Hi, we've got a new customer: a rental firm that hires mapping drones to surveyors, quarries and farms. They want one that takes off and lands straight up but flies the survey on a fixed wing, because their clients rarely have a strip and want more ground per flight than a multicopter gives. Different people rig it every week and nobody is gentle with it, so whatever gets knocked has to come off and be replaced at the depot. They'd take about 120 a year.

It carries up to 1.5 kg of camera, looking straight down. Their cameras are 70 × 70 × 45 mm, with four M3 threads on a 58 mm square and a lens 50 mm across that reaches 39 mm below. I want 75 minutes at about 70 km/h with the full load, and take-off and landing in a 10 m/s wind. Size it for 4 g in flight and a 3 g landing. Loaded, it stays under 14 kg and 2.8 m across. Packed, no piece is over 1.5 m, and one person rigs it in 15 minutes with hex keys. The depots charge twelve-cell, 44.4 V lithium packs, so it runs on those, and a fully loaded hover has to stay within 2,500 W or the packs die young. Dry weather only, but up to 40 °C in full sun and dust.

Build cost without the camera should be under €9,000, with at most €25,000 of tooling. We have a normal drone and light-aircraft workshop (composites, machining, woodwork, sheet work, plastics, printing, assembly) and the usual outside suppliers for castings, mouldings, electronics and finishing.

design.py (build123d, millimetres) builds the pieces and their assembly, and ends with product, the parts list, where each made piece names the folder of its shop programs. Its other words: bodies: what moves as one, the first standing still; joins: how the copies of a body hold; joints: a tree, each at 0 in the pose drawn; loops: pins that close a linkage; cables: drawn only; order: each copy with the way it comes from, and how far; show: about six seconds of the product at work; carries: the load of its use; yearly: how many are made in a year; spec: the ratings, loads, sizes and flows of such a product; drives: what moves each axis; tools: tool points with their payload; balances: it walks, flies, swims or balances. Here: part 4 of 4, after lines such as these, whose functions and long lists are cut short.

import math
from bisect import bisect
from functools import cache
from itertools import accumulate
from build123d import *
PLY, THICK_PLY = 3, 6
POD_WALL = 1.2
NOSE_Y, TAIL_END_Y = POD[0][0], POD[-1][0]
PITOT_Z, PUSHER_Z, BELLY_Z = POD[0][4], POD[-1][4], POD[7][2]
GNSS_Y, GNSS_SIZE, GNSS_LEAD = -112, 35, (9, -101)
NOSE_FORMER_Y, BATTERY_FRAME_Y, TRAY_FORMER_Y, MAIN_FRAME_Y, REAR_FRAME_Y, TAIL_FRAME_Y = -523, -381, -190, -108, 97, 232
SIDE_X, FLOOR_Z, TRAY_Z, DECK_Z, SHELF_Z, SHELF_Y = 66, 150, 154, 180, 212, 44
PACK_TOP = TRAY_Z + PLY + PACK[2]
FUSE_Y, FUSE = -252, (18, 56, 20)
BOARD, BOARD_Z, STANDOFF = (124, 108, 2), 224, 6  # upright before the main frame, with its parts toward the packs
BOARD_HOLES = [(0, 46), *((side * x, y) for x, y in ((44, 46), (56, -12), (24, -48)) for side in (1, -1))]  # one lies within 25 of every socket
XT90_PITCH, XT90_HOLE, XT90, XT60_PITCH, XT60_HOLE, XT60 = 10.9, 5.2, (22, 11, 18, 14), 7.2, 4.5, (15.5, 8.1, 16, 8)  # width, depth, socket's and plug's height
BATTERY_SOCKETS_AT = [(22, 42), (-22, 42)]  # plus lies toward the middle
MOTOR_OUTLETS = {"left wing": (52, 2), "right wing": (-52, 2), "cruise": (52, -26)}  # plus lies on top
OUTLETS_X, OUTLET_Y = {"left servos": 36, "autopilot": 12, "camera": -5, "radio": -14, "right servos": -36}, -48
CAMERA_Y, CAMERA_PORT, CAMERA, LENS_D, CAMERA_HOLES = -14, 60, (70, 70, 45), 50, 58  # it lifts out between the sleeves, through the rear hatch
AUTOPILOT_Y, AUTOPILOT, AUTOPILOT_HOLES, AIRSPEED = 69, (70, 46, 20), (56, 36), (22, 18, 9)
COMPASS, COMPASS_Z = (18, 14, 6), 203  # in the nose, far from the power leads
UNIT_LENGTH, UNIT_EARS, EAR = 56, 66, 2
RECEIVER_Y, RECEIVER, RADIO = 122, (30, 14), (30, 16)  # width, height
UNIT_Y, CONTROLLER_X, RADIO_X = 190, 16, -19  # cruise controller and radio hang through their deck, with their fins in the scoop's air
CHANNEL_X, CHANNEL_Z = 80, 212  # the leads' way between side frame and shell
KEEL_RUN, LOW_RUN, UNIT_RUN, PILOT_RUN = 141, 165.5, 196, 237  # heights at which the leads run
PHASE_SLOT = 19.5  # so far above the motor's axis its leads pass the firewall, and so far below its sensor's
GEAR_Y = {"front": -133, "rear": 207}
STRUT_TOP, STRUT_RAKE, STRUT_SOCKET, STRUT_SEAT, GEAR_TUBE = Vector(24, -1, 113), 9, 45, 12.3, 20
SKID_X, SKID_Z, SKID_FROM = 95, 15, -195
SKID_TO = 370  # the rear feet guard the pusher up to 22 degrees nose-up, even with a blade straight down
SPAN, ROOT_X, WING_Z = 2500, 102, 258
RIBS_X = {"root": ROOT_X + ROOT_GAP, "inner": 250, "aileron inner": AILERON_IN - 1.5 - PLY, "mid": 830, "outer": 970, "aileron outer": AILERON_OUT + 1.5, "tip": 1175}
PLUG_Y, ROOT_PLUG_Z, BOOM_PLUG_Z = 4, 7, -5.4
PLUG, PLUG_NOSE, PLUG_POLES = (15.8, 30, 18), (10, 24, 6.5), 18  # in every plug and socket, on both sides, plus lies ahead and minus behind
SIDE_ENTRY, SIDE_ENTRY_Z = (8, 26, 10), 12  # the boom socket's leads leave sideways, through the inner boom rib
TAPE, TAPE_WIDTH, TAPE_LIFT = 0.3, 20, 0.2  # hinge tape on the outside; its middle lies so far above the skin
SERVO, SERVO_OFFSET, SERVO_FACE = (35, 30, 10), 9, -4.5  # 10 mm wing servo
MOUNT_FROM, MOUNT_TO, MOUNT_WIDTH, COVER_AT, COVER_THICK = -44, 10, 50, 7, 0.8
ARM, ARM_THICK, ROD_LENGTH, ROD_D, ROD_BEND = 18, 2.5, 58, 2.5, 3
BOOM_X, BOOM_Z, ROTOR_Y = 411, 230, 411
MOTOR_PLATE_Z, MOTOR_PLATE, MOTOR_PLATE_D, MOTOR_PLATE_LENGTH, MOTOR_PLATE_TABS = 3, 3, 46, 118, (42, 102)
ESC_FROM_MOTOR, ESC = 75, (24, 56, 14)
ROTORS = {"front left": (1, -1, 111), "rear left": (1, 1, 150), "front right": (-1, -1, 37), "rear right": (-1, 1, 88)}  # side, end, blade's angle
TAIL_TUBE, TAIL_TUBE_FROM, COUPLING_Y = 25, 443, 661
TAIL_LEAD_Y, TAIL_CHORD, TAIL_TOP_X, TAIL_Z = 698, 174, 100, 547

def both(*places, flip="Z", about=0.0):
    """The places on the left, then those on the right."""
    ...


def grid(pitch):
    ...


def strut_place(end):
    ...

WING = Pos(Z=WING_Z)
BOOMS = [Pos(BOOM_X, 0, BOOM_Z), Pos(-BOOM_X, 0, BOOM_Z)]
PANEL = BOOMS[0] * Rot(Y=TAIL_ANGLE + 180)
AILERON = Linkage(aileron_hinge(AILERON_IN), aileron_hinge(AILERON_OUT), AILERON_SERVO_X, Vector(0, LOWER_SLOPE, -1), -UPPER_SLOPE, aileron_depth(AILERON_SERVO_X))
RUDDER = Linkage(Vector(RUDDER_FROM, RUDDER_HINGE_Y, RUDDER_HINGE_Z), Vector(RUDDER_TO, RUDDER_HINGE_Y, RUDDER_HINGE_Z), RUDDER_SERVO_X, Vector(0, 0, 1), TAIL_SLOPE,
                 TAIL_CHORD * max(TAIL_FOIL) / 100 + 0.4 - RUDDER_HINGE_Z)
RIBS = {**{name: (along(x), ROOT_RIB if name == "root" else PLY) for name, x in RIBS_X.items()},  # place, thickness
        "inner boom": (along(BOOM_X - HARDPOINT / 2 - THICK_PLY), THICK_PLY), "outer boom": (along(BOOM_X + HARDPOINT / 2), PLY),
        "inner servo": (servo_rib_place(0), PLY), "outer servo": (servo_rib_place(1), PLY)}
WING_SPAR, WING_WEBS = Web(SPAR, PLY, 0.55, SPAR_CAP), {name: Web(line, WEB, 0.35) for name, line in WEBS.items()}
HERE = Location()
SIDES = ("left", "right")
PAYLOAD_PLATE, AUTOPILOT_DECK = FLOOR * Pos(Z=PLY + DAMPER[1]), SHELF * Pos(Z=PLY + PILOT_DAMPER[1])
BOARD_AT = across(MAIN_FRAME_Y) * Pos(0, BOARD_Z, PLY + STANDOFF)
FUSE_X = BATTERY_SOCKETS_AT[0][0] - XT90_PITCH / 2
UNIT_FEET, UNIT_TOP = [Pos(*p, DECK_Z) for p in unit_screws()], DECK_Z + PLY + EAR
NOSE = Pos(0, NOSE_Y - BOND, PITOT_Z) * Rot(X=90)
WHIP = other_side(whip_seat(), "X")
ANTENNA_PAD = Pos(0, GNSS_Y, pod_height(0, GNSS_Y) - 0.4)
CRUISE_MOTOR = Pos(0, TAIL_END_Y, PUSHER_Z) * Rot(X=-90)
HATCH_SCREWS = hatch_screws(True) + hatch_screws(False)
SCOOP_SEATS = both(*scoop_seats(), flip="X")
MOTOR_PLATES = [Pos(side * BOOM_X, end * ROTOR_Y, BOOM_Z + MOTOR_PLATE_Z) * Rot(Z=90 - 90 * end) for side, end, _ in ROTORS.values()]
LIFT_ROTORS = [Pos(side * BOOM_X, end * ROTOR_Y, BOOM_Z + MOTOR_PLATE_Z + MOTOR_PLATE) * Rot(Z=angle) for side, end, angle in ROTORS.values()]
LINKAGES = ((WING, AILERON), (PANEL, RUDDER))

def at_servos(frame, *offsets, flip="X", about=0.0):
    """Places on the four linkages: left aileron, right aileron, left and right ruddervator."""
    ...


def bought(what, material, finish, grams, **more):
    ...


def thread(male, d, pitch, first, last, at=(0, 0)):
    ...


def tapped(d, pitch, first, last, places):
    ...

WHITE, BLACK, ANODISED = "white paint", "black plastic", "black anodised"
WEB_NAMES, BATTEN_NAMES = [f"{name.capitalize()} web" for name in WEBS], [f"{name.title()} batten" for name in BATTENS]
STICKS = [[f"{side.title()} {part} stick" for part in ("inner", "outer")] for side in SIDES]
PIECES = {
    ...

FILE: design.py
    "Tail socket": bought("round keyed socket, 4 contacts, 5 A", "PA6", BLACK, 3),
    "Autopilot": bought("autopilot 5 V 3 W, with gyros, accelerometers and barometer", "aluminium", "#d9772b paint", 80, threads=tapped(3, 0.5, 0, 5, grid(AUTOPILOT_HOLES))),
    "Camera": bought("mapping camera 42 MP with 35 mm lens, 12 V 8 W", "aluminium", ANODISED, 480, threads=tapped(3, 0.5, 0, 5, grid((CAMERA_HOLES, CAMERA_HOLES)))),
    "RTK receiver": bought("RTK satellite receiver, 5 V 1 W", "aluminium", "aluminium", 35),
    "Radio": bought("data and video radio, 12 V 6 W", "aluminium", ANODISED, 50),
    "Airspeed sensor": bought("differential-pressure airspeed sensor, 5 V", "ABS", BLACK, 5),
    "Compass": bought("three-axis magnetometer, 5 V", "ABS", BLACK, 3),
    "Satellite antenna": bought("active satellite patch antenna 35 x 35", "ABS", BLACK, 30),
    "Pitot tube": bought("pitot-static tube 8 x 172", "aluminium", "aluminium", 16),
    "Pitot sleeve": bought("heat-shrink sleeve 16 mm", "rubber", "#e6c44a plastic", 1),
    "Whip socket": bought("SMA bulkhead socket with nut", "brass", "brass", 4, threads=[thread(True, 6.35, 0.706, 0, 13)]),
    "Whip nut": bought("SMA bulkhead socket with nut", "brass", "chrome", 3, threads=[thread(False, 6.35, 0.706, 0, 6)]),
    "Whip coupling": bought("whip antenna with SMA plug", "brass", "chrome", 5, threads=[thread(False, 6.35, 0.706, 8, 13.5)]),
    "Whip": bought("whip antenna with SMA plug", "ABS", BLACK, 16),
}


# ================================================================ Joins
def one(name, k=0):
    return f"{name}-{k + 1}"


def some(name, count, k=0):
    """The k-th run of so many copies."""
    return [one(name, k * count + i) for i in range(count)]


def join(how, first, *others):
    return [[first, other, how] for other in others]


POD_SHELLS, POD_SLEEVES = ["Left pod shell-1", "Right pod shell-1"], ["Main pod sleeve-1", "Rear pod sleeve-1"]
POD_FRAMES = ["Nose former-1", "Battery frame-1", "Tray former-1", "Main frame-1", "Rear frame-1", "Tail frame-1", "Firewall-1"]
LEDGES = [[f"{side.title()} {end} ledge-1" for end in ("front", "rear")] for side in SIDES]
SCREWED_LEDGES = [*LEDGES[0], LEDGES[1][1]]
DECK_NUTS = {"Payload floor-1": some("Deck nut", 4), "Shelf-1": some("Deck nut", 4, 1), "Radio deck-1": some("Deck nut", 14)[8:], "Main frame-1": some("Deck nut", len(BOARD_HOLES), 2)}
POWER_SOCKETS, POWER_PLUGS = ([*some("Battery " + half, 2), *some("Outlet " + half, 3)] for half in ("socket", "plug"))
DOUBLERS, BRACKETS = (["Gear " + one(part), "Rear gear " + one(part)] for part in ("doubler", "bracket"))
STRUTS = [*some("Strut", 2), *some("Rear strut", 2)]
SURFACES = ["left aileron", "right aileron", "left ruddervator", "right ruddervator"]
HINGES = [*some("Aileron hinge", 2), *some("Ruddervator hinge", 2)]
LIFT_PROPELLERS = ["CW propeller-1", "CCW propeller-1", "CCW propeller-2", "CW propeller-2"]

def pod_joins():
    joins = join("glue", POD_SHELLS[1], POD_SHELLS[0], LEDGES[0][0])
    for k, shell in enumerate(POD_SHELLS):
        joins += join("glue", shell, *POD_FRAMES, *LEDGES[k], *DOUBLERS, *map(one, BATTEN_NAMES), one("Shoulder rib", k), "Pitot holder-1", "Scoop doubler-1")
        joins += join("glue", DOUBLERS[k], ("Main frame-1", "Tail frame-1")[k]) + join("glue", one("Longeron", k), "Tail frame-1", "Firewall-1")
        joins += join("glue", one("Side frame", k), "Main frame-1", "Rear frame-1", "Payload floor-1", "Shelf-1", *POD_SLEEVES)
        joins += join("glue", one("Shoulder rib", k), *POD_SLEEVES, one("Root socket", k), one("Lock spacer", k))
        joins += join("glue", BRACKETS[k], *STRUTS[2 * k:2 * k + 2]) + join("glue", one("Pack pad", k), ("Battery frame-1", "Battery stop-1")[k])
        joins += join("glue", one("Main fuse", k), one("Battery", k))  # on hook-and-loop tape
        joins += join("press", DOUBLERS[k], *some("Gear insert", 4, k))  # knurled, and melted in
        joins += join("press", one("Skid", k), *some("Skid foot", 2, k))
    for k in range(4):
        joins += join("glue", one("Skid tee", k), STRUTS[k], one("Skid", k % 2))
    for deck, nuts in DECK_NUTS.items():
        joins += join("glue", deck, *nuts)
    for k, name in enumerate(SCREWED_LEDGES):
        joins += join("press", name, *some("Hatch insert", 2, k))  # knurled, and melted in
    for socket, plug in zip(POWER_SOCKETS, POWER_PLUGS):
        joins += join("solder", socket, "Power board-1") + join("press", plug, socket)  # the sprung contacts grip, and a hand pulls the plug
    for strap in some("Battery strap", 2):
        joins += join("tie", strap, "Battery tray-1", *some("Battery", 2))  # drawn tight through its buckle and closed by hook and loop
    return [*joins, *join("glue", "Battery tray-1", "Battery frame-1", "Tray former-1", "Main frame-1", "Battery stop-1"),
            *join("glue", "Radio deck-1", "Rear frame-1", "Tail frame-1"), *join("glue", "Pitot holder-1", "Nose former-1"),
            *join("crimp", "Pitot sleeve-1", "Pitot holder-1"),  # shrunk on by heat
            *join("glue", "Airspeed sensor-1", "Battery frame-1"), *join("glue", "Compass-1", "Nose former-1"),  # on adhesive tape
            *join("glue", "Pack spacer-1", "Battery-1"), *join("glue", "Antenna pad-1", "Satellite antenna-1", *POD_SHELLS)]


def ribs_of(k, *names):
    return [one(f"{name.capitalize()} rib", k) for name in names]


def wing_joins(k):
    upper, lower = (f"{SIDES[k].title()} {face} skin-1" for face in ("upper", "lower"))
    spar, caps = one("Wing spar", k), [one("Upper spar cap", k), one("Lower spar cap", k)]
    joins = join("glue", upper, lower, HINGES[k]) + join("glue", spar, *caps, *ribs_of(k, "root", *filter(WING_SPAR.crossing, RIBS)))
    for skin, cap in zip((upper, lower), caps):
        joins += join("glue", skin, cap, *ribs_of(k, *RIBS), *(one(name, k) for name in WEB_NAMES), *map(one, STICKS[k]), one("Rear spar", k))
    joins += join("glue", one("Rear spar", k), *ribs_of(k, "inner servo", "outer servo", "mid", "outer"))
    joins += [j for tube in ("Main wing sleeve", "Rear wing sleeve") for j in join("glue", one(tube, k), *ribs_of(k, "root", "inner", "inner boom"))]
    joins += [j for rib in ribs_of(k, "inner boom", "outer boom") for j in join("glue", rib, one("Front hardpoint", k), one("Rear hardpoint", k), one("Boom socket", k))]
    return joins + join("glue", one("Servo mount", k), *ribs_of(k, "inner servo", "outer servo")) + join("glue", one("Root rib", k), one("Root plug", k), one("Lock nut", k))


def boom_joins(k):
    upper, lower, batten, block, tail_tube = (one(name, k) for name in ("Upper boom shell", "Lower boom shell", "Boom batten", "Tube block", "Tail tube"))
    formers = some("Boom former", 4, k)
    joins = join("glue", upper, lower, batten, *formers[::3], tail_tube) + join("glue", lower, batten, *formers, tail_tube)
    for keel in some("Keel", 2, k):
        joins += join("glue", keel, batten, *formers, *some("Saddle", 2, k), block, *some("Motor plate", 2, k), one("Plug plate", k))
    joins += join("glue", block, tail_tube, *some("Block pin", 2, k)) + join("glue", one("Coupling socket", k), tail_tube, one("Spigot pin", k))
    return joins + join("glue", one("Plug plate", k), one("Boom plug", k))


def tail_joins(k):
    skins, top = [f"{SIDES[k].title()} inner tail skin-1", one("Outer tail skin", k)], f"{SIDES[k].title()} tail top-1"
    ribs, fairing = some("Tail rib", 3, k), one("Root fairing", k)
    joins = join("glue", *skins) + [j for skin in skins for j in join("glue", skin, fairing, top, *ribs, one("Tail stick", k), one("Tail rear spar", k))]
    joins += join("glue", one("Tail spar", k), fairing, top, *ribs) + join("glue", one("Tail rear spar", k), *ribs)
    return joins + join("glue", skins[1], HINGES[2 + k]) + join("glue", one("Servo mount", 2 + k), *ribs[:2]) + join("glue", fairing, one("Coupling stub", k))


JOINS = [*pod_joins(), *(j for k in range(2) for j in wing_joins(k) + boom_joins(k) + tail_joins(k)), *join("glue", "Right tail top-1", *some("Tongue", 2)),
         *(j for k, name in enumerate(SURFACES) for j in join("glue", HINGES[k], one(name.capitalize())) + join("clamp", one("Pushrod", k), *some("Rod keeper", 2, k)))]


# ================================================================ Axes
def xyz(vector):
    return [round(v, 4) for v in vector]


def way(place, *direction):
    """A direction of a place's own frame."""
    return xyz((place * Pos(*direction)).position - place.position)


def hinge(name, on, at, axis, **more):
    return {"name": name, "type": "hinge", "on": on, "moves": name, "at": xyz(at), "axis": axis, **more}


BODIES = {"airframe": ["Left pod shell-1"],
          "pusher": ["Cruise motor bell-1", "Cruise motor shaft-1", "Pusher propeller-1", "Pusher washer-1", "Pusher nut-1"]}
JOINTS = [hinge("pusher", "airframe", CRUISE_MOTOR.position, [0, -1, 0])]
DRIVES = [{"joint": "pusher", "by": ["Cruise motor stator-1", "Cruise motor bell-1"], "rated": 0.6, "peak": 1.2, "speed": 8000 * 6}]
LOOPS = []
for n, corner in enumerate(ROTORS):
    BODIES[f"{corner} rotor"] = [one("Lift motor ring", n), one("Lift motor cap", n), LIFT_PROPELLERS[n], one("Propeller plate", n), *some("Propeller screw", 2, n)]
    JOINTS.append(hinge(f"{corner} rotor", "airframe", LIFT_ROTORS[n].position, [0, 0, 1]))
    DRIVES.append({"joint": f"{corner} rotor", "by": [one("Lift motor stator", n), one("Lift motor ring", n)], "rated": 1.0, "peak": 1.6, "speed": 6000 * 6})
SERVOS, MOUNTS, RODS = at_servos("servo", HERE, flip="Y"), at_servos("mount", HERE, flip="Y"), at_servos("rod", HERE, flip="Z")
TAPES = [place for base, linkage in LINKAGES for place in both(base * linkage.tape, flip="X")]
for n, surface in enumerate(SURFACES):
    axis, throw = way(SERVOS[n], 1, 0, 0), 20 if n < 2 else 25
    BODIES[surface] = [one(surface.capitalize())]
    BODIES[f"{surface} servo"] = [one("Servo output", n), one("Servo arm", n), one("Arm screw", n)]
    BODIES[f"{surface} rod"] = [one("Pushrod", n), *some("Rod keeper", 2, n)]
    JOINTS += [hinge(f"{surface} servo", "airframe", SERVOS[n].position, axis, range=[-throw, throw]),
               hinge(f"{surface} rod", f"{surface} servo", RODS[n].position, axis),
               hinge(surface, "airframe", (TAPES[n] * Pos(Z=TAPE / 2)).position, axis, flexes=HINGES[n])]
    LOOPS.append({"between": [f"{surface} rod", surface], "at": xyz((RODS[n] * Pos(Y=ROD_LENGTH)).position), "axis": axis})
    DRIVES.append({"joint": f"{surface} servo", "by": [one("Servo case", n), one("Servo output", n)], "rated": 0.3, "peak": 0.8, "speed": 400})


# ================================================================ Order of assembly
LEFT, RIGHT, FORE, AFT, ABOVE, BELOW = [1, 0, 0], [-1, 0, 0], [0, -1, 0], [0, 1, 0], [0, 0, 1], [0, 0, -1]


def put(source, travel, *copies):
    return {"put": list(copies), "from": source, "travel": travel}


def group(name, first, *steps):
    return {"group": name, "steps": [{"put": [first] if isinstance(first, str) else first}, *steps]}


def deck_group(deck):
    return group(deck[:-2], deck, put(AFT if deck == "Main frame-1" else BELOW, 10, *DECK_NUTS[deck]))


def along_screws(copies, places, travel=12):
    return [put(way(place, 0, 0, 1), travel, copy) for copy, place in zip(copies, places)]


def pod_order():
    inserts = along_screws(some("Hatch insert", 6), HATCH_SCREWS)
    cruise = [one(f"Cruise motor {part}") for part in ("base", "stator", "bell", "shaft")]
    return [
        *(deck_group(deck) for deck in DECK_NUTS),
        *(group(name[:-2], name, *inserts[2 * k:2 * k + 2]) for k, name in enumerate(SCREWED_LEDGES)),
        group("left half", POD_SHELLS[0], put(RIGHT, 110, "Shoulder rib-1"), put(LEFT, 30, "Root socket-1"), put(RIGHT, 30, "Lock spacer-1"), put(RIGHT, 100, "@Left front ledge"),
              put(RIGHT, 100, "@Left rear ledge"), put(RIGHT, 20, *(one(name) for name in BATTEN_NAMES if name != "Front batten"))),
        *(group(f"doubler {k + 1}", DOUBLERS[k], put(ABOVE, 12, *some("Gear insert", 4, k))) for k in range(2)),
        group("cruise drive", "Firewall-1", put(AFT, 30, *cruise), put(FORE, 10, *some("Cruise motor washer", 4)), put(FORE, 20, *some("Cruise motor screw", 4))),
        group("nose", "Nose former-1", put(AFT, 10, "Compass-1")),
        group("right half", POD_SHELLS[1], put(LEFT, 110, "Shoulder rib-2"), put(RIGHT, 30, "Root socket-2"), put(LEFT, 30, "Lock spacer-2"), put(LEFT, 100, "Right front ledge-1"),
              put(LEFT, 100, "@Right rear ledge"), put(way(WHIP, 0, 0, -1), 30, "Whip socket-1"), put(way(WHIP, 0, 0, 1), 20, "Whip nut-1")),
        {"put": ["Side frame-2"]}, put(LEFT, 20, "@Payload floor"), put(LEFT, 20, "@Shelf"), put(LEFT, 20, "Side frame-1"),
        put(FORE, 20, "@Main frame"), put(AFT, 20, "Rear frame-1"), put(FORE, 20, "Battery tray-1"), put(FORE, 20, "Battery frame-1"), put(ABOVE, 20, "Battery stop-1"),
        put(BELOW, 20, "Tray former-1"), put(BELOW, 20, "Front batten-1"), put(AFT, 20, "@Radio deck"), put(AFT, 20, "Tail frame-1"), put(AFT, 20, *some("Longeron", 2)),
        put(AFT, 20, "@cruise drive"), put(FORE, 20, "Airspeed sensor-1"), put(LEFT, 220, *POD_SLEEVES), put(LEFT, 130, "@left half"),
        put(RIGHT, 130, "@nose"), put(RIGHT, 130, "@doubler 1"), put(RIGHT, 130, "@doubler 2"), put(RIGHT, 130, "Scoop doubler-1"), put(RIGHT, 130, "@right half"),
        put(BELOW, 20, "Air scoop-1"), *along_screws(some("Scoop screw", 4), SCOOP_SEATS),
        put(FORE, 50, "Pitot holder-1"), put(FORE, 80, "Pitot tube-1"), put(LEFT, 10, "Pitot screw-1"), put(FORE, 120, "Pitot sleeve-1")]


def gear_order():
    struts = [way(place, 0, 0, 1) for end in GEAR_Y for place in both(strut_place(end), flip="X")]
    return [
        *(group(f"leg {k + 1}", BRACKETS[k], *(put(struts[n], STRUT_SOCKET + 5, copy) for n in (2 * k, 2 * k + 1) for copy in (STRUTS[n], one("Skid tee", n)))) for k in range(2)),
        put(BELOW, 40, "@leg 1"), put(BELOW, 40, "@leg 2"), put(BELOW, 10, *some("Gear washer", 8)), put(BELOW, 25, *some("Gear screw", 4), *some("Rear gear screw", 4)),
        put(FORE, SKID_TO - SKID_FROM, *some("Skid", 2)), put(FORE, 30, *some("Skid foot", 4)[::2]), put(AFT, 30, *some("Skid foot", 4)[1::2])]


def through_hatch(copy):
    """Down through the front hatch, and back toward the main frame."""
    return {"put": [copy], "path": [[0, -70, 0], [0, 0, 140]]}


def avionics_order():
    return [
        group("board", "Power board-1", put(FORE, 10, *POWER_SOCKETS)),
        group("payload", "Payload plate-1", put(ABOVE, 50, "Camera-1"), put(BELOW, 10, *some("Camera screw", 4))),
        group("autopilot", "Autopilot deck-1", put(ABOVE, 10, "Autopilot-1"), put(BELOW, 10, *some("Autopilot screw", 4))),
        *(through_hatch(copy) for copies in (some("Standoff", len(BOARD_HOLES)), ["@board"], some("Board screw", len(BOARD_HOLES)), POWER_PLUGS[2:]) for copy in copies),
        put(ABOVE, 150, *some("Pack pad", 2)),
        put(ABOVE, 160, *some("Damper", 4)), put(ABOVE, 100, *some("Autopilot damper", 4)), put(ABOVE, 100, "@autopilot"), put(ABOVE, 100, *some("Damper screw", 4, 1)),
        *({"put": [unit], "path": [[0, 0, 30], [-x, -30, 0], [0, 0, 90]]} for unit, x in (("Radio-1", RADIO_X), ("Cruise controller-1", CONTROLLER_X))),
        put(ABOVE, 120, "RTK receiver-1"), put(ABOVE, 120, *some("Unit screw", 6)),
        put(ABOVE, 200, "@payload"), put(ABOVE, 160, *some("Damper screw", 4)),
        put(ABOVE, 10, "Antenna pad-1"), put(ABOVE, 10, "Satellite antenna-1"), put(way(WHIP, 0, 0, 1), 20, "Whip coupling-1", "Whip-1")]


def surface_steps(n):
    """The surface is held to its bay, and taped on from outside."""
    return [put(AFT, 20, one(SURFACES[n].capitalize())), put(way(TAPES[n], 0, 0, 1 if n < 2 else -1), 10, HINGES[n])]


def servo_steps(n):
    """The servo goes into its mount, under its cover, and is linked to the horn."""
    out, side, back = way(MOUNTS[n], 0, 0, 1), way(RODS[n], 1, 0, 0), way(RODS[n], -1, 0, 0)
    return [group(f"servo {n + 1}", [one("Servo case", n), one("Servo output", n)], put(side, 10, one("Servo arm", n)), put(side, 10, one("Arm screw", n))),
            put(out, 30, f"@servo {n + 1}"), put(out, 20, *some("Servo screw", 2, n)), put(out, 25, one("Servo cover", n)), put(out, 10, *some("Cover screw", 4, n)),
            put(side, 12, one("Pushrod", n)), put(back, 8, *some("Rod keeper", 2, n))]


def wing_order(k):
    side, (outward, inward) = SIDES[k], (LEFT, RIGHT)[::1 - 2 * k]
    along_hinge = way(MOUNTS[k], 1, 0, 0)
    return [
        group(f"{side} boom ribs", one("Inner boom rib", k), put(outward, 15, one("Front hardpoint", k), one("Rear hardpoint", k), one("Boom socket", k)), put(outward, 10, one("Outer boom rib", k))),
        group(f"{side} servo ribs", one("Inner servo rib", k), put(along_hinge, 10, one("Servo mount", k)), put(along_hinge, 10, one("Outer servo rib", k))),
        group(f"{side} root rib", one("Root rib", k), put(outward, 12, one("Lock nut", k)), put(inward, 25, one("Root plug", k))),
        group(f"{side} wing", f"{side.title()} lower skin-1", *(put(ABOVE, 20, one(name)) for name in STICKS[k]), put(ABOVE, 20, one("Lower spar cap", k)), put(ABOVE, 40, one("Wing spar", k)),
              put(ABOVE, 40, *(one(name, k) for name in WEB_NAMES)), put(ABOVE, 40, f"@{side} boom ribs"), put(ABOVE, 40, f"@{side} servo ribs"),
              put(ABOVE, 40, *ribs_of(k, *list(RIBS_X)[1:])), put(ABOVE, 20, one("Upper spar cap", k), one("Rear spar", k)),
              put(inward, 340, one("Main wing sleeve", k), one("Rear wing sleeve", k)), put(inward, 30, f"@{side} root rib"),
              put(ABOVE, 50, f"{side.title()} upper skin-1"), *surface_steps(k), *servo_steps(k))]


def boom_order(k):
    side, drives = SIDES[k], []
    for m in (2 * k, 2 * k + 1):
        motor = [one("Lift motor base", m), one("Lift motor stator", m), *some("Lift motor bearing", 2, m), one("Lift motor ring", m), one("Lift motor cap", m)]
        drives += [group(f"lift drive {m + 1}", one("Motor plate", m), put(ABOVE, 10, *motor), put(BELOW, 10, *some("Lift motor screw", 4, m)),
                         put(BELOW, 10, one("Lift controller", m)), put(BELOW, 10, *some("Controller screw", 2, m))), put(LEFT, 50, f"@lift drive {m + 1}")]
    return [group(
        f"{side} boom", one("Keel", 2 * k + 1), put(LEFT, 20, *some("Boom former", 4, k), *some("Saddle", 2, k), one("Plug plate", k), one("Tube block", k)), *drives,
        put(LEFT, 20, one("Keel", 2 * k)), put(ABOVE, 20, one("Boom plug", k)), put(AFT, 50, one("Tail tube", k)), put(LEFT, 40, *some("Block pin", 2, k)),
        put(BELOW, 40, one("Boom batten", k)), put(BELOW, 40, one("Lower boom shell", k)), put(ABOVE, 60, one("Upper boom shell", k)),
        group(f"{side} socket", one("Coupling socket", k), put(AFT, 30, one("Tail socket", k)), put((LEFT, RIGHT)[k], 10, one("Set screw", 2 * k))), put(AFT, 50, f"@{side} socket"),
        put(LEFT, 30, one("Spigot pin", k)))]


def tail_order(k):
    side, panel = SIDES[k], both(PANEL, flip="Y")[k]
    up, inside, outside, ribs = way(panel, 1, 0, 0), way(panel, 0, 0, 1), way(panel, 0, 0, -1), some("Tail rib", 3, k)
    return [group(
        f"{side} tail", one("Root fairing", k), put(up, 30, one("Tail spar", k)), *(put(up, 360, copy) for copy in (ribs[0], one("Servo mount", 2 + k), *ribs[1:])),
        put(up, 20, f"{side.title()} tail top-1"), put(AFT, 10, one("Tail rear spar", k)), put(FORE, 10, one("Tail stick", k)), put(inside, 20, f"{side.title()} inner tail skin-1"),
        put(outside, 20, one("Outer tail skin", k)), *surface_steps(2 + k), *servo_steps(2 + k),
        group(f"{side} stub", one("Coupling stub", k), put(FORE, 40, one("Tail plug", k)), put(AFT, 60, one("Collar ring", k)), put(AFT, 80, one("Collar", k)),
              put((LEFT, RIGHT)[k], 10, one("Set screw", 2 * k + 1))),
        put(FORE, 40, f"@{side} stub"))]


# Each lead is pulled in before its shell is closed, and the collars are screwed on last as the tail goes home
ORDER = [
    *pod_order(), *gear_order(), *avionics_order(), *(step for k in range(2) for step in wing_order(k) + boom_order(k) + tail_order(k)),
    put(LEFT, 540, "Main joiner-1", "Rear joiner-1"), put(LEFT, 330, "@left wing"), put(RIGHT, 330, "@right wing"),
    *({"put": [one("Wing lock", k)], "path": [[-60 * side, 0, 0], [0, 0, 60]]} for k, side in enumerate((1, -1))),
    put(BELOW, 70, "@left boom"), put(BELOW, 70, "@right boom"), put(ABOVE, 40, *some("Front boom bolt", 2), *some("Rear boom bolt", 2)),
    group("tail", "@right tail", put(LEFT, 25, *some("Tongue", 2)), put(LEFT, 25, "@left tail"), put(ABOVE, 15, *some("Tail top screw", 2))), put(AFT, 30, "@tail"),
    put(ABOVE, 10, *LIFT_PROPELLERS), put(ABOVE, 10, *some("Propeller plate", 4)), put(ABOVE, 15, *some("Propeller screw", 8)),
    put(AFT, 35, "Pusher propeller-1"), put(AFT, 20, "Pusher washer-1"), put(AFT, 20, "Pusher nut-1"),
    group("left pack", "Battery-1", put(RIGHT, 10, "Pack spacer-1")), put(ABOVE, 150, "@left pack"), put(ABOVE, 150, "Battery-2"),
    {"put": some("Battery strap", 2), "in_place": "threaded"}, put(ABOVE, 80, *some("Main fuse", 2)), {"put": POWER_PLUGS[:2], "path": [[0, -30, 0], [0, 0, 60]]},
    put(ABOVE, 20, "Front hatch-1", "Rear hatch-1"), *along_screws(some("Hatch screw", 6), HATCH_SCREWS)]


# ================================================================ Cables
RED, DARK, GREY = "#b02020 plastic", "black rubber", "grey plastic"
PLUS_Y, MINUS_Y = PLUG_Y - PLUG_POLES / 2, PLUG_Y + PLUG_POLES / 2
SOCKET_X, SOCKET_Z, BOARD_FACE = ROOT_X - PLUG[2], WING_Z + ROOT_PLUG_Z, BOARD_AT.position.Y - BOARD[2]
SUPPLY, SIGNAL, BUS = (RED, DARK), (GREY, DARK), (RED, GREY, GREY, DARK)
AWG = {10: 5.5, 12: 4.5, 14: 3.5, 18: 2, 24: 1.1}  # over the insulation


def cable(d, finish, *points, place=HERE, side=1):
    """Straight runs between the points, and bends of three diameters' radius or more."""
    points = [Vector(side * p.X, p.Y, p.Z) for p in ((place * Pos(*point)).position for point in points)]
    runs = [(b - a).normalized() for a, b in zip(points, points[1:])]
    through = [(points[0], runs[0])]
    for corner, before, after in zip(points[1:], runs, runs[1:]):
        reach = 3.1 * d * max(math.tan(math.radians(before.get_angle(after)) / 2), 0.5)
        through += [(corner - before * reach, before), (corner + after * reach, after)]
    return {"d": d, "finish": finish, "through": [["airframe", [round(v, 2) for v in p], xyz(run)] for p, run in [*through, (points[-1], runs[-1])]]}


def lead(spread, *points, cores=(RED, DARK, GREY), d=AWG[24], **where):
    """A flat lead of thin cores, which start side by side along spread and keep their places through the bends."""
    points, steps = [Vector(p) for p in points], [Vector(spread) * (d + 0.05)]
    runs = [(b - a).normalized() for a, b in zip(points, points[1:])]
    for before, after in zip(runs, runs[1:] + runs[-1:]):
        steps.append(steps[-1] - before * (steps[-1].dot(before + after) / before.dot(before + after)))
    return [cable(d, finish, *(tuple(p + step * (k - (len(cores) - 1) / 2)) for p, step in zip(points, steps)), **where) for k, finish in enumerate(cores)]


def motor_outlet(name, pole):
    """From a plug on the board, round the board's edge and back through the main frame."""
    (x, y), start = MOTOR_OUTLETS[name], BOARD_FACE - XT60[2] - XT60[3]
    z = BOARD_Z + y + pole * XT60_PITCH / 2
    return [(x, start, z), (x, start - 15, z), (CHANNEL_X, start - 15, z), (CHANNEL_X, MAIN_FRAME_Y + 13, z)]


def outlet(name):
    """From a socket in the board's lowest row, under the board and through the main frame."""
    x, z = OUTLETS_X[name], BOARD_Z + OUTLET_Y
    return [(x, BOARD_FACE, z), (x, BOARD_FACE - 20, z + 3), (x, BOARD_FACE - 20, LOW_RUN), (x, MAIN_FRAME_Y + 13, LOW_RUN)]


def onto_unit(x, y, z):
    return [(x, y, z), (x, y, UNIT_TOP)]


def power_cables():
    plug_y, plug_z, fuse_z = BOARD_FACE - XT90[2] - XT90[3], BOARD_Z + BATTERY_SOCKETS_AT[0][1], PACK_TOP + FUSE[2] - 2.8
    fuse_front, fuse_rear, minus_x, riser_x = FUSE_Y - FUSE[1] / 2, FUSE_Y + FUSE[1] / 2, FUSE_X + XT90_PITCH, SOCKET_X - 14.5
    cables = []
    for side in (1, -1):
        cables += [cable(AWG[10], RED, (FUSE_X, fuse_front - 18, PACK_TOP), (FUSE_X, fuse_front - 18, fuse_z), (FUSE_X, fuse_front, fuse_z), side=side),
                   cable(AWG[10], RED, (FUSE_X, fuse_rear, fuse_z), (FUSE_X, fuse_rear + 14, fuse_z), (FUSE_X, plug_y - 38, plug_z + 10), (FUSE_X, plug_y - 12, plug_z), (FUSE_X, plug_y, plug_z), side=side),
                   cable(AWG[10], DARK, (minus_x, plug_y - 43, PACK_TOP), (minus_x, plug_y - 43, plug_z), (minus_x, plug_y, plug_z), side=side)]
        for pole, finish, y in ((1, RED, PLUS_Y), (-1, DARK, MINUS_Y)):
            run = motor_outlet("left wing", pole)
            cables.append(cable(AWG[12], finish, *run, (riser_x, y, run[-1][2]), (riser_x, y, SOCKET_Z), (SOCKET_X, y, SOCKET_Z), side=side))
        cables += lead((1, 0, 0), *outlet("left servos"), (61, -60, LOW_RUN), (61, PLUG_Y, LOW_RUN), (61, PLUG_Y, SOCKET_Z - 4), (SOCKET_X, PLUG_Y, SOCKET_Z - 4), cores=SUPPLY, d=AWG[18], side=side)
    for pole, finish in ((1, RED), (-1, DARK)):
        run = motor_outlet("cruise", pole)
        cables.append(cable(AWG[14], finish, *run, (CHANNEL_X, REAR_FRAME_Y + 14, run[-1][2]), *onto_unit(CONTROLLER_X + 2, UNIT_Y - 12 - 4 * pole, UNIT_RUN + 6 + 4 * pole)))
    above, below = PUSHER_Z + PHASE_SLOT, PUSHER_Z - PHASE_SLOT
    return [*cables, *lead((1, 0, 0), *onto_unit(CONTROLLER_X, UNIT_Y + 14, above)[::-1], (0, TAIL_END_Y - 38, above), (0, TAIL_END_Y, above), cores=[DARK] * 3, d=AWG[14]),
            *lead((1, 0, 0), *onto_unit(CONTROLLER_X - 6, UNIT_Y + 23, UNIT_RUN)[::-1], (0, TAIL_FRAME_Y + 12, UNIT_RUN), (0, TAIL_END_Y - 20, below), (0, TAIL_END_Y, below))]


def avionics_cables():
    """They leave the camera's way up free."""
    flat, front, rear = (1, 0, 0), AUTOPILOT_Y - AUTOPILOT[1] / 2, AUTOPILOT_Y + AUTOPILOT[1] / 2
    sensor, camera_z, riser_y, lane = BATTERY_FRAME_Y - AIRSPEED[2] / 2, PAYLOAD_PLATE.position.Z + 20, SHELF_Y - 6, 55
    whip_in, whip_end = ((WHIP * Pos(Z=z)).position for z in (-32, -POD_WALL - 10.25))

    def up_to_pilot(x, low):
        return [(x, riser_y, low), (x, riser_y, PILOT_RUN), (x, front, PILOT_RUN)]

    cables = []
    for side in (1, -1):
        cables += lead((0, 1, 0), (AUTOPILOT[0] / 2, front + 10, PILOT_RUN), (lane + 1, front + 10, PILOT_RUN), (lane + 1, PLUG_Y, PILOT_RUN), (lane + 1, PLUG_Y, SOCKET_Z + 3.5),
                       (SOCKET_X, PLUG_Y, SOCKET_Z + 3.5), cores=(*[GREY] * 4, DARK), side=side)
        cables.append(cable(3, "clear", (2, NOSE.position.Y + 45, PITOT_Z), (5, BATTERY_FRAME_Y - AIRSPEED[2], PITOT_Z), side=side))  # the pitot's hoses
    return [
        *cables,
        *lead(flat, *outlet("autopilot"), (lane, -60, LOW_RUN), (lane, riser_y - 9, LOW_RUN), *up_to_pilot(24, LOW_RUN), cores=BUS),
        *lead(flat, *outlet("camera")[:-1], *((OUTLETS_X["camera"], *p) for p in ((-80, LOW_RUN), (-80, camera_z), (CAMERA_Y - CAMERA[1] / 2, camera_z))), cores=SUPPLY),
        *lead(flat, *outlet("radio"), (-lane, -60, LOW_RUN), (-lane, 40, LOW_RUN), (-42, 85, UNIT_RUN), (-42, 150, UNIT_RUN), *onto_unit(RADIO_X - 8, UNIT_Y - 12, UNIT_RUN), cores=SUPPLY),
        *lead(flat, (0, rear, PILOT_RUN), (0, RECEIVER_Y, PILOT_RUN), (0, RECEIVER_Y, DECK_Z + PLY + RECEIVER[1]), cores=BUS),
        *(c for x in (CONTROLLER_X - 6, RADIO_X) for c in lead(flat, (x, rear, PILOT_RUN), *onto_unit(x, UNIT_Y - 20, PILOT_RUN), cores=(GREY, GREY, DARK))),
        *lead(flat, (0, CAMERA_Y + CAMERA[1] / 2, camera_z), *up_to_pilot(0, camera_z), cores=SIGNAL),
        *lead(flat, (0, sensor, PITOT_Z - AIRSPEED[1] / 2), (0, sensor, KEEL_RUN), (0, MAIN_FRAME_Y + 13, KEEL_RUN), (-34, -50, KEEL_RUN), (-34, 10, KEEL_RUN), *up_to_pilot(-24, KEEL_RUN), cores=BUS),
        *lead(flat, (0, NOSE_FORMER_Y + PLY + COMPASS[2], COMPASS_Z), (0, sensor, COMPASS_Z), (0, sensor, PITOT_Z + AIRSPEED[1] / 2), cores=BUS),
        cable(2.5, DARK, (*GNSS_LEAD, ANTENNA_PAD.position.Z + 2), *((*p, UNIT_RUN - 4) for p in (GNSS_LEAD, (lane, -62), (lane, 50), (18, 85), (18, RECEIVER_Y - RECEIVER[0] / 2)))),
        cable(2.5, DARK, *onto_unit(RADIO_X, UNIT_Y + 18, whip_in.Z)[::-1], tuple(whip_in), tuple(whip_end))]


def side_cables(side):
    """From the wing's root plug to boom and aileron, and from the boom's plug to the lift drives and the tail."""
    root, socket, plug = ROOT_X + PLUG[2], BOOM_X - PLUG[0] / 2 - SIDE_ENTRY[0], WING_Z + BOOM_PLUG_Z - PLUG[2] - BOOM_Z
    near, wing, boom = ROTOR_Y - ESC_FROM_MOTOR - UNIT_LENGTH / 2, {"place": WING, "side": side}, {"place": BOOMS[0], "side": side}
    z = BOOM_PLUG_Z + SIDE_ENTRY_Z

    def to_servo(linkage):
        return [tuple((linkage.mount * Pos(X=x)).position) for x in (MOUNT_FROM - 25, SERVO_FACE - SERVO[0])]

    def to_controller(end, x, y):
        return [(x, *p) for p in ((y, plug), (y, -8), (end * 262, -8), (end * 290, -4), (end * near, -4))]

    cables = [cable(AWG[12], finish, (root, y, z), (socket, y, z), **wing) for finish, y in ((RED, PLUS_Y), (DARK, MINUS_Y))]
    cables += lead((0, 1, 0), (root, PLUG_Y, z), (socket, PLUG_Y, z), cores=(RED, DARK, GREY, GREY, GREY, DARK), **wing)
    cables += lead((0, 0, 1), (root, PLUG_Y, 12), (170, 17, 12), (240, 17, z), (300, 17, z), (370, 20.2, z), (440, 20.2, z), (540, 38, 6), *to_servo(AILERON), **wing)
    for end, plate in zip((-1, 1), MOTOR_PLATES):
        cables += [cable(AWG[14], finish, *to_controller(end, end * x, y), **boom) for finish, x, y in ((RED, 5.7, PLUS_Y), (DARK, 2, MINUS_Y))]
        cables += lead((1, 0, 0), *to_controller(end, 2 if end < 0 else -6, PLUG_Y + 2), cores=SIGNAL, **boom)
        cables += [cable(3, DARK, (x, UNIT_LENGTH / 2 - ESC_FROM_MOTOR, -8), (x, -19, -8), (x, -19, MOTOR_PLATE), place=plate, side=side) for x in (-3.2, 0, 3.2)]
    cables += lead((1, 0, 0), (-6, PLUG_Y - 2, plug), (-6, PLUG_Y - 2, -11.2), (-6, 262, -11.2), (0, 300, -13), (0, 400, -13), (0, 435, -4), (0, COUPLING_Y - 26, -4), **boom)
    turn = RUDDER.mount.position.Y
    return cables + lead((0, 0, 1), (0, COUPLING_Y + 22, 0), (0, turn, 0), (40, turn, 0), *to_servo(RUDDER), place=PANEL, side=side)


def throws(aileron, left, right):
    return dict(zip((f"{surface} servo" for surface in SURFACES), (aileron, aileron, left, right)))


def spun(lift, pusher):
    """So many turns; diagonal rotors turn alike."""
    return {**{f"{corner} rotor": 360 * lift * side * end for corner, (side, end, _) in ROTORS.items()}, "pusher": 360 * pusher}


product = {
    "name": "VTOL fixed-wing survey drone",
    "yearly": 120,
    "pieces": PIECES,
    "bodies": BODIES,
    "joins": JOINS,
    "joints": JOINTS,
    "loops": LOOPS,
    "drives": DRIVES,
    "tools": [{"on": "Payload plate-1", "at": xyz(PAYLOAD_PLATE.position), "payload_kg": 1.5}],
    "balances": True,
    # Rails, all from the power board:
    #   5 V, about 1 A from a 3 A socket, for the autopilot, and through it for the RTK receiver, the airspeed sensor and the compass
    #   7.4 V 5 A twice, one rail for each side's two servos (2 A each at stall), from a 10 A socket on 18 AWG straight to the root socket
    #   12 V, about 1.2 A from a 3 A socket, for camera and radio; each of the four 5 A regulators has a 2 A fuse in its feed
    # Lift motors, 20 A in the winding and 0.96 N m in hover, 33 A for the 1.56 N m of full thrust, 50 N: a 40 A controller under each motor plate on 14 AWG.
    #   Each side's pair draws 55 A at most, from a 60 A XT60 outlet on 12 AWG, through root plug and boom plug.
    # Cruise motor, 28 A at its peak of 1.2 N m: the 40 A controller in the radio deck, fed from its own outlet. By the motor's Hall sensor it holds the pusher level
    #   for take-off and landing, 202 above the ground. The lift motors run without sensor; all five brake electrically.
    # The five-core lead to each root socket carries two throttles and two servo signals; it parts at the plugs for aileron, controllers and tail plug.
    # The airspeed sensor, the camera's trigger, the receiver, the radio and the cruise throttle each have a flat lead to the autopilot; the antennas have coaxial leads.
    # The compass is chained to the airspeed sensor's bus. The small plugs at the ends of the leads, and the ties that hold them, are left out
    # There is no stop button: the radio's motor cut disarms all five controllers, and the two battery plugs are the isolator.
    "cables": power_cables() + avionics_cables() + side_cables(1) + side_cables(-1),
    "order": ORDER,
    "show": [{"move": spun(4, 0), "seconds": 1.5, "steady": True},  # hover
             {"move": spun(7, 3), "seconds": 1.2, "steady": True},  # transition
             {"move": {**spun(7, 6), **throws(20, 25, -25)}, "seconds": 1, "steady": True},  # on the wing: turn, turn back, level
             {"move": {**spun(7, 10), **throws(-20, -25, 25)}, "seconds": 1.3, "steady": True},
             {"move": {**spun(7, 13), **throws(0, 0, 0)}, "seconds": 1, "steady": True}],
    "carries": [{"on": ["Payload plate-1"], "newtons": 15}],
    "spec": {"size": [SPAN, None, None], "grams": 11000, "volts": 44.4, "watts": 2500,
             "loads": [*({"on": plate, "newtons": 50, "way": ABOVE} for plate in some("Motor plate", 2)),  # full thrust; the right boom is the left one's twin
                       {"on": "Coupling socket-1", "newtons": 33, "way": ABOVE, "at": [BOOM_X, TAIL_LEAD_Y + TAIL_CHORD / 4, BOOM_Z]},  # half the tail's lift at top speed
                       {"on": "Mid rib-1", "newtons": 130, "way": ABOVE},  # the wing outboard of the boom at 4 g
                       {"on": "Firewall-1", "newtons": 45, "way": FORE}]},
}
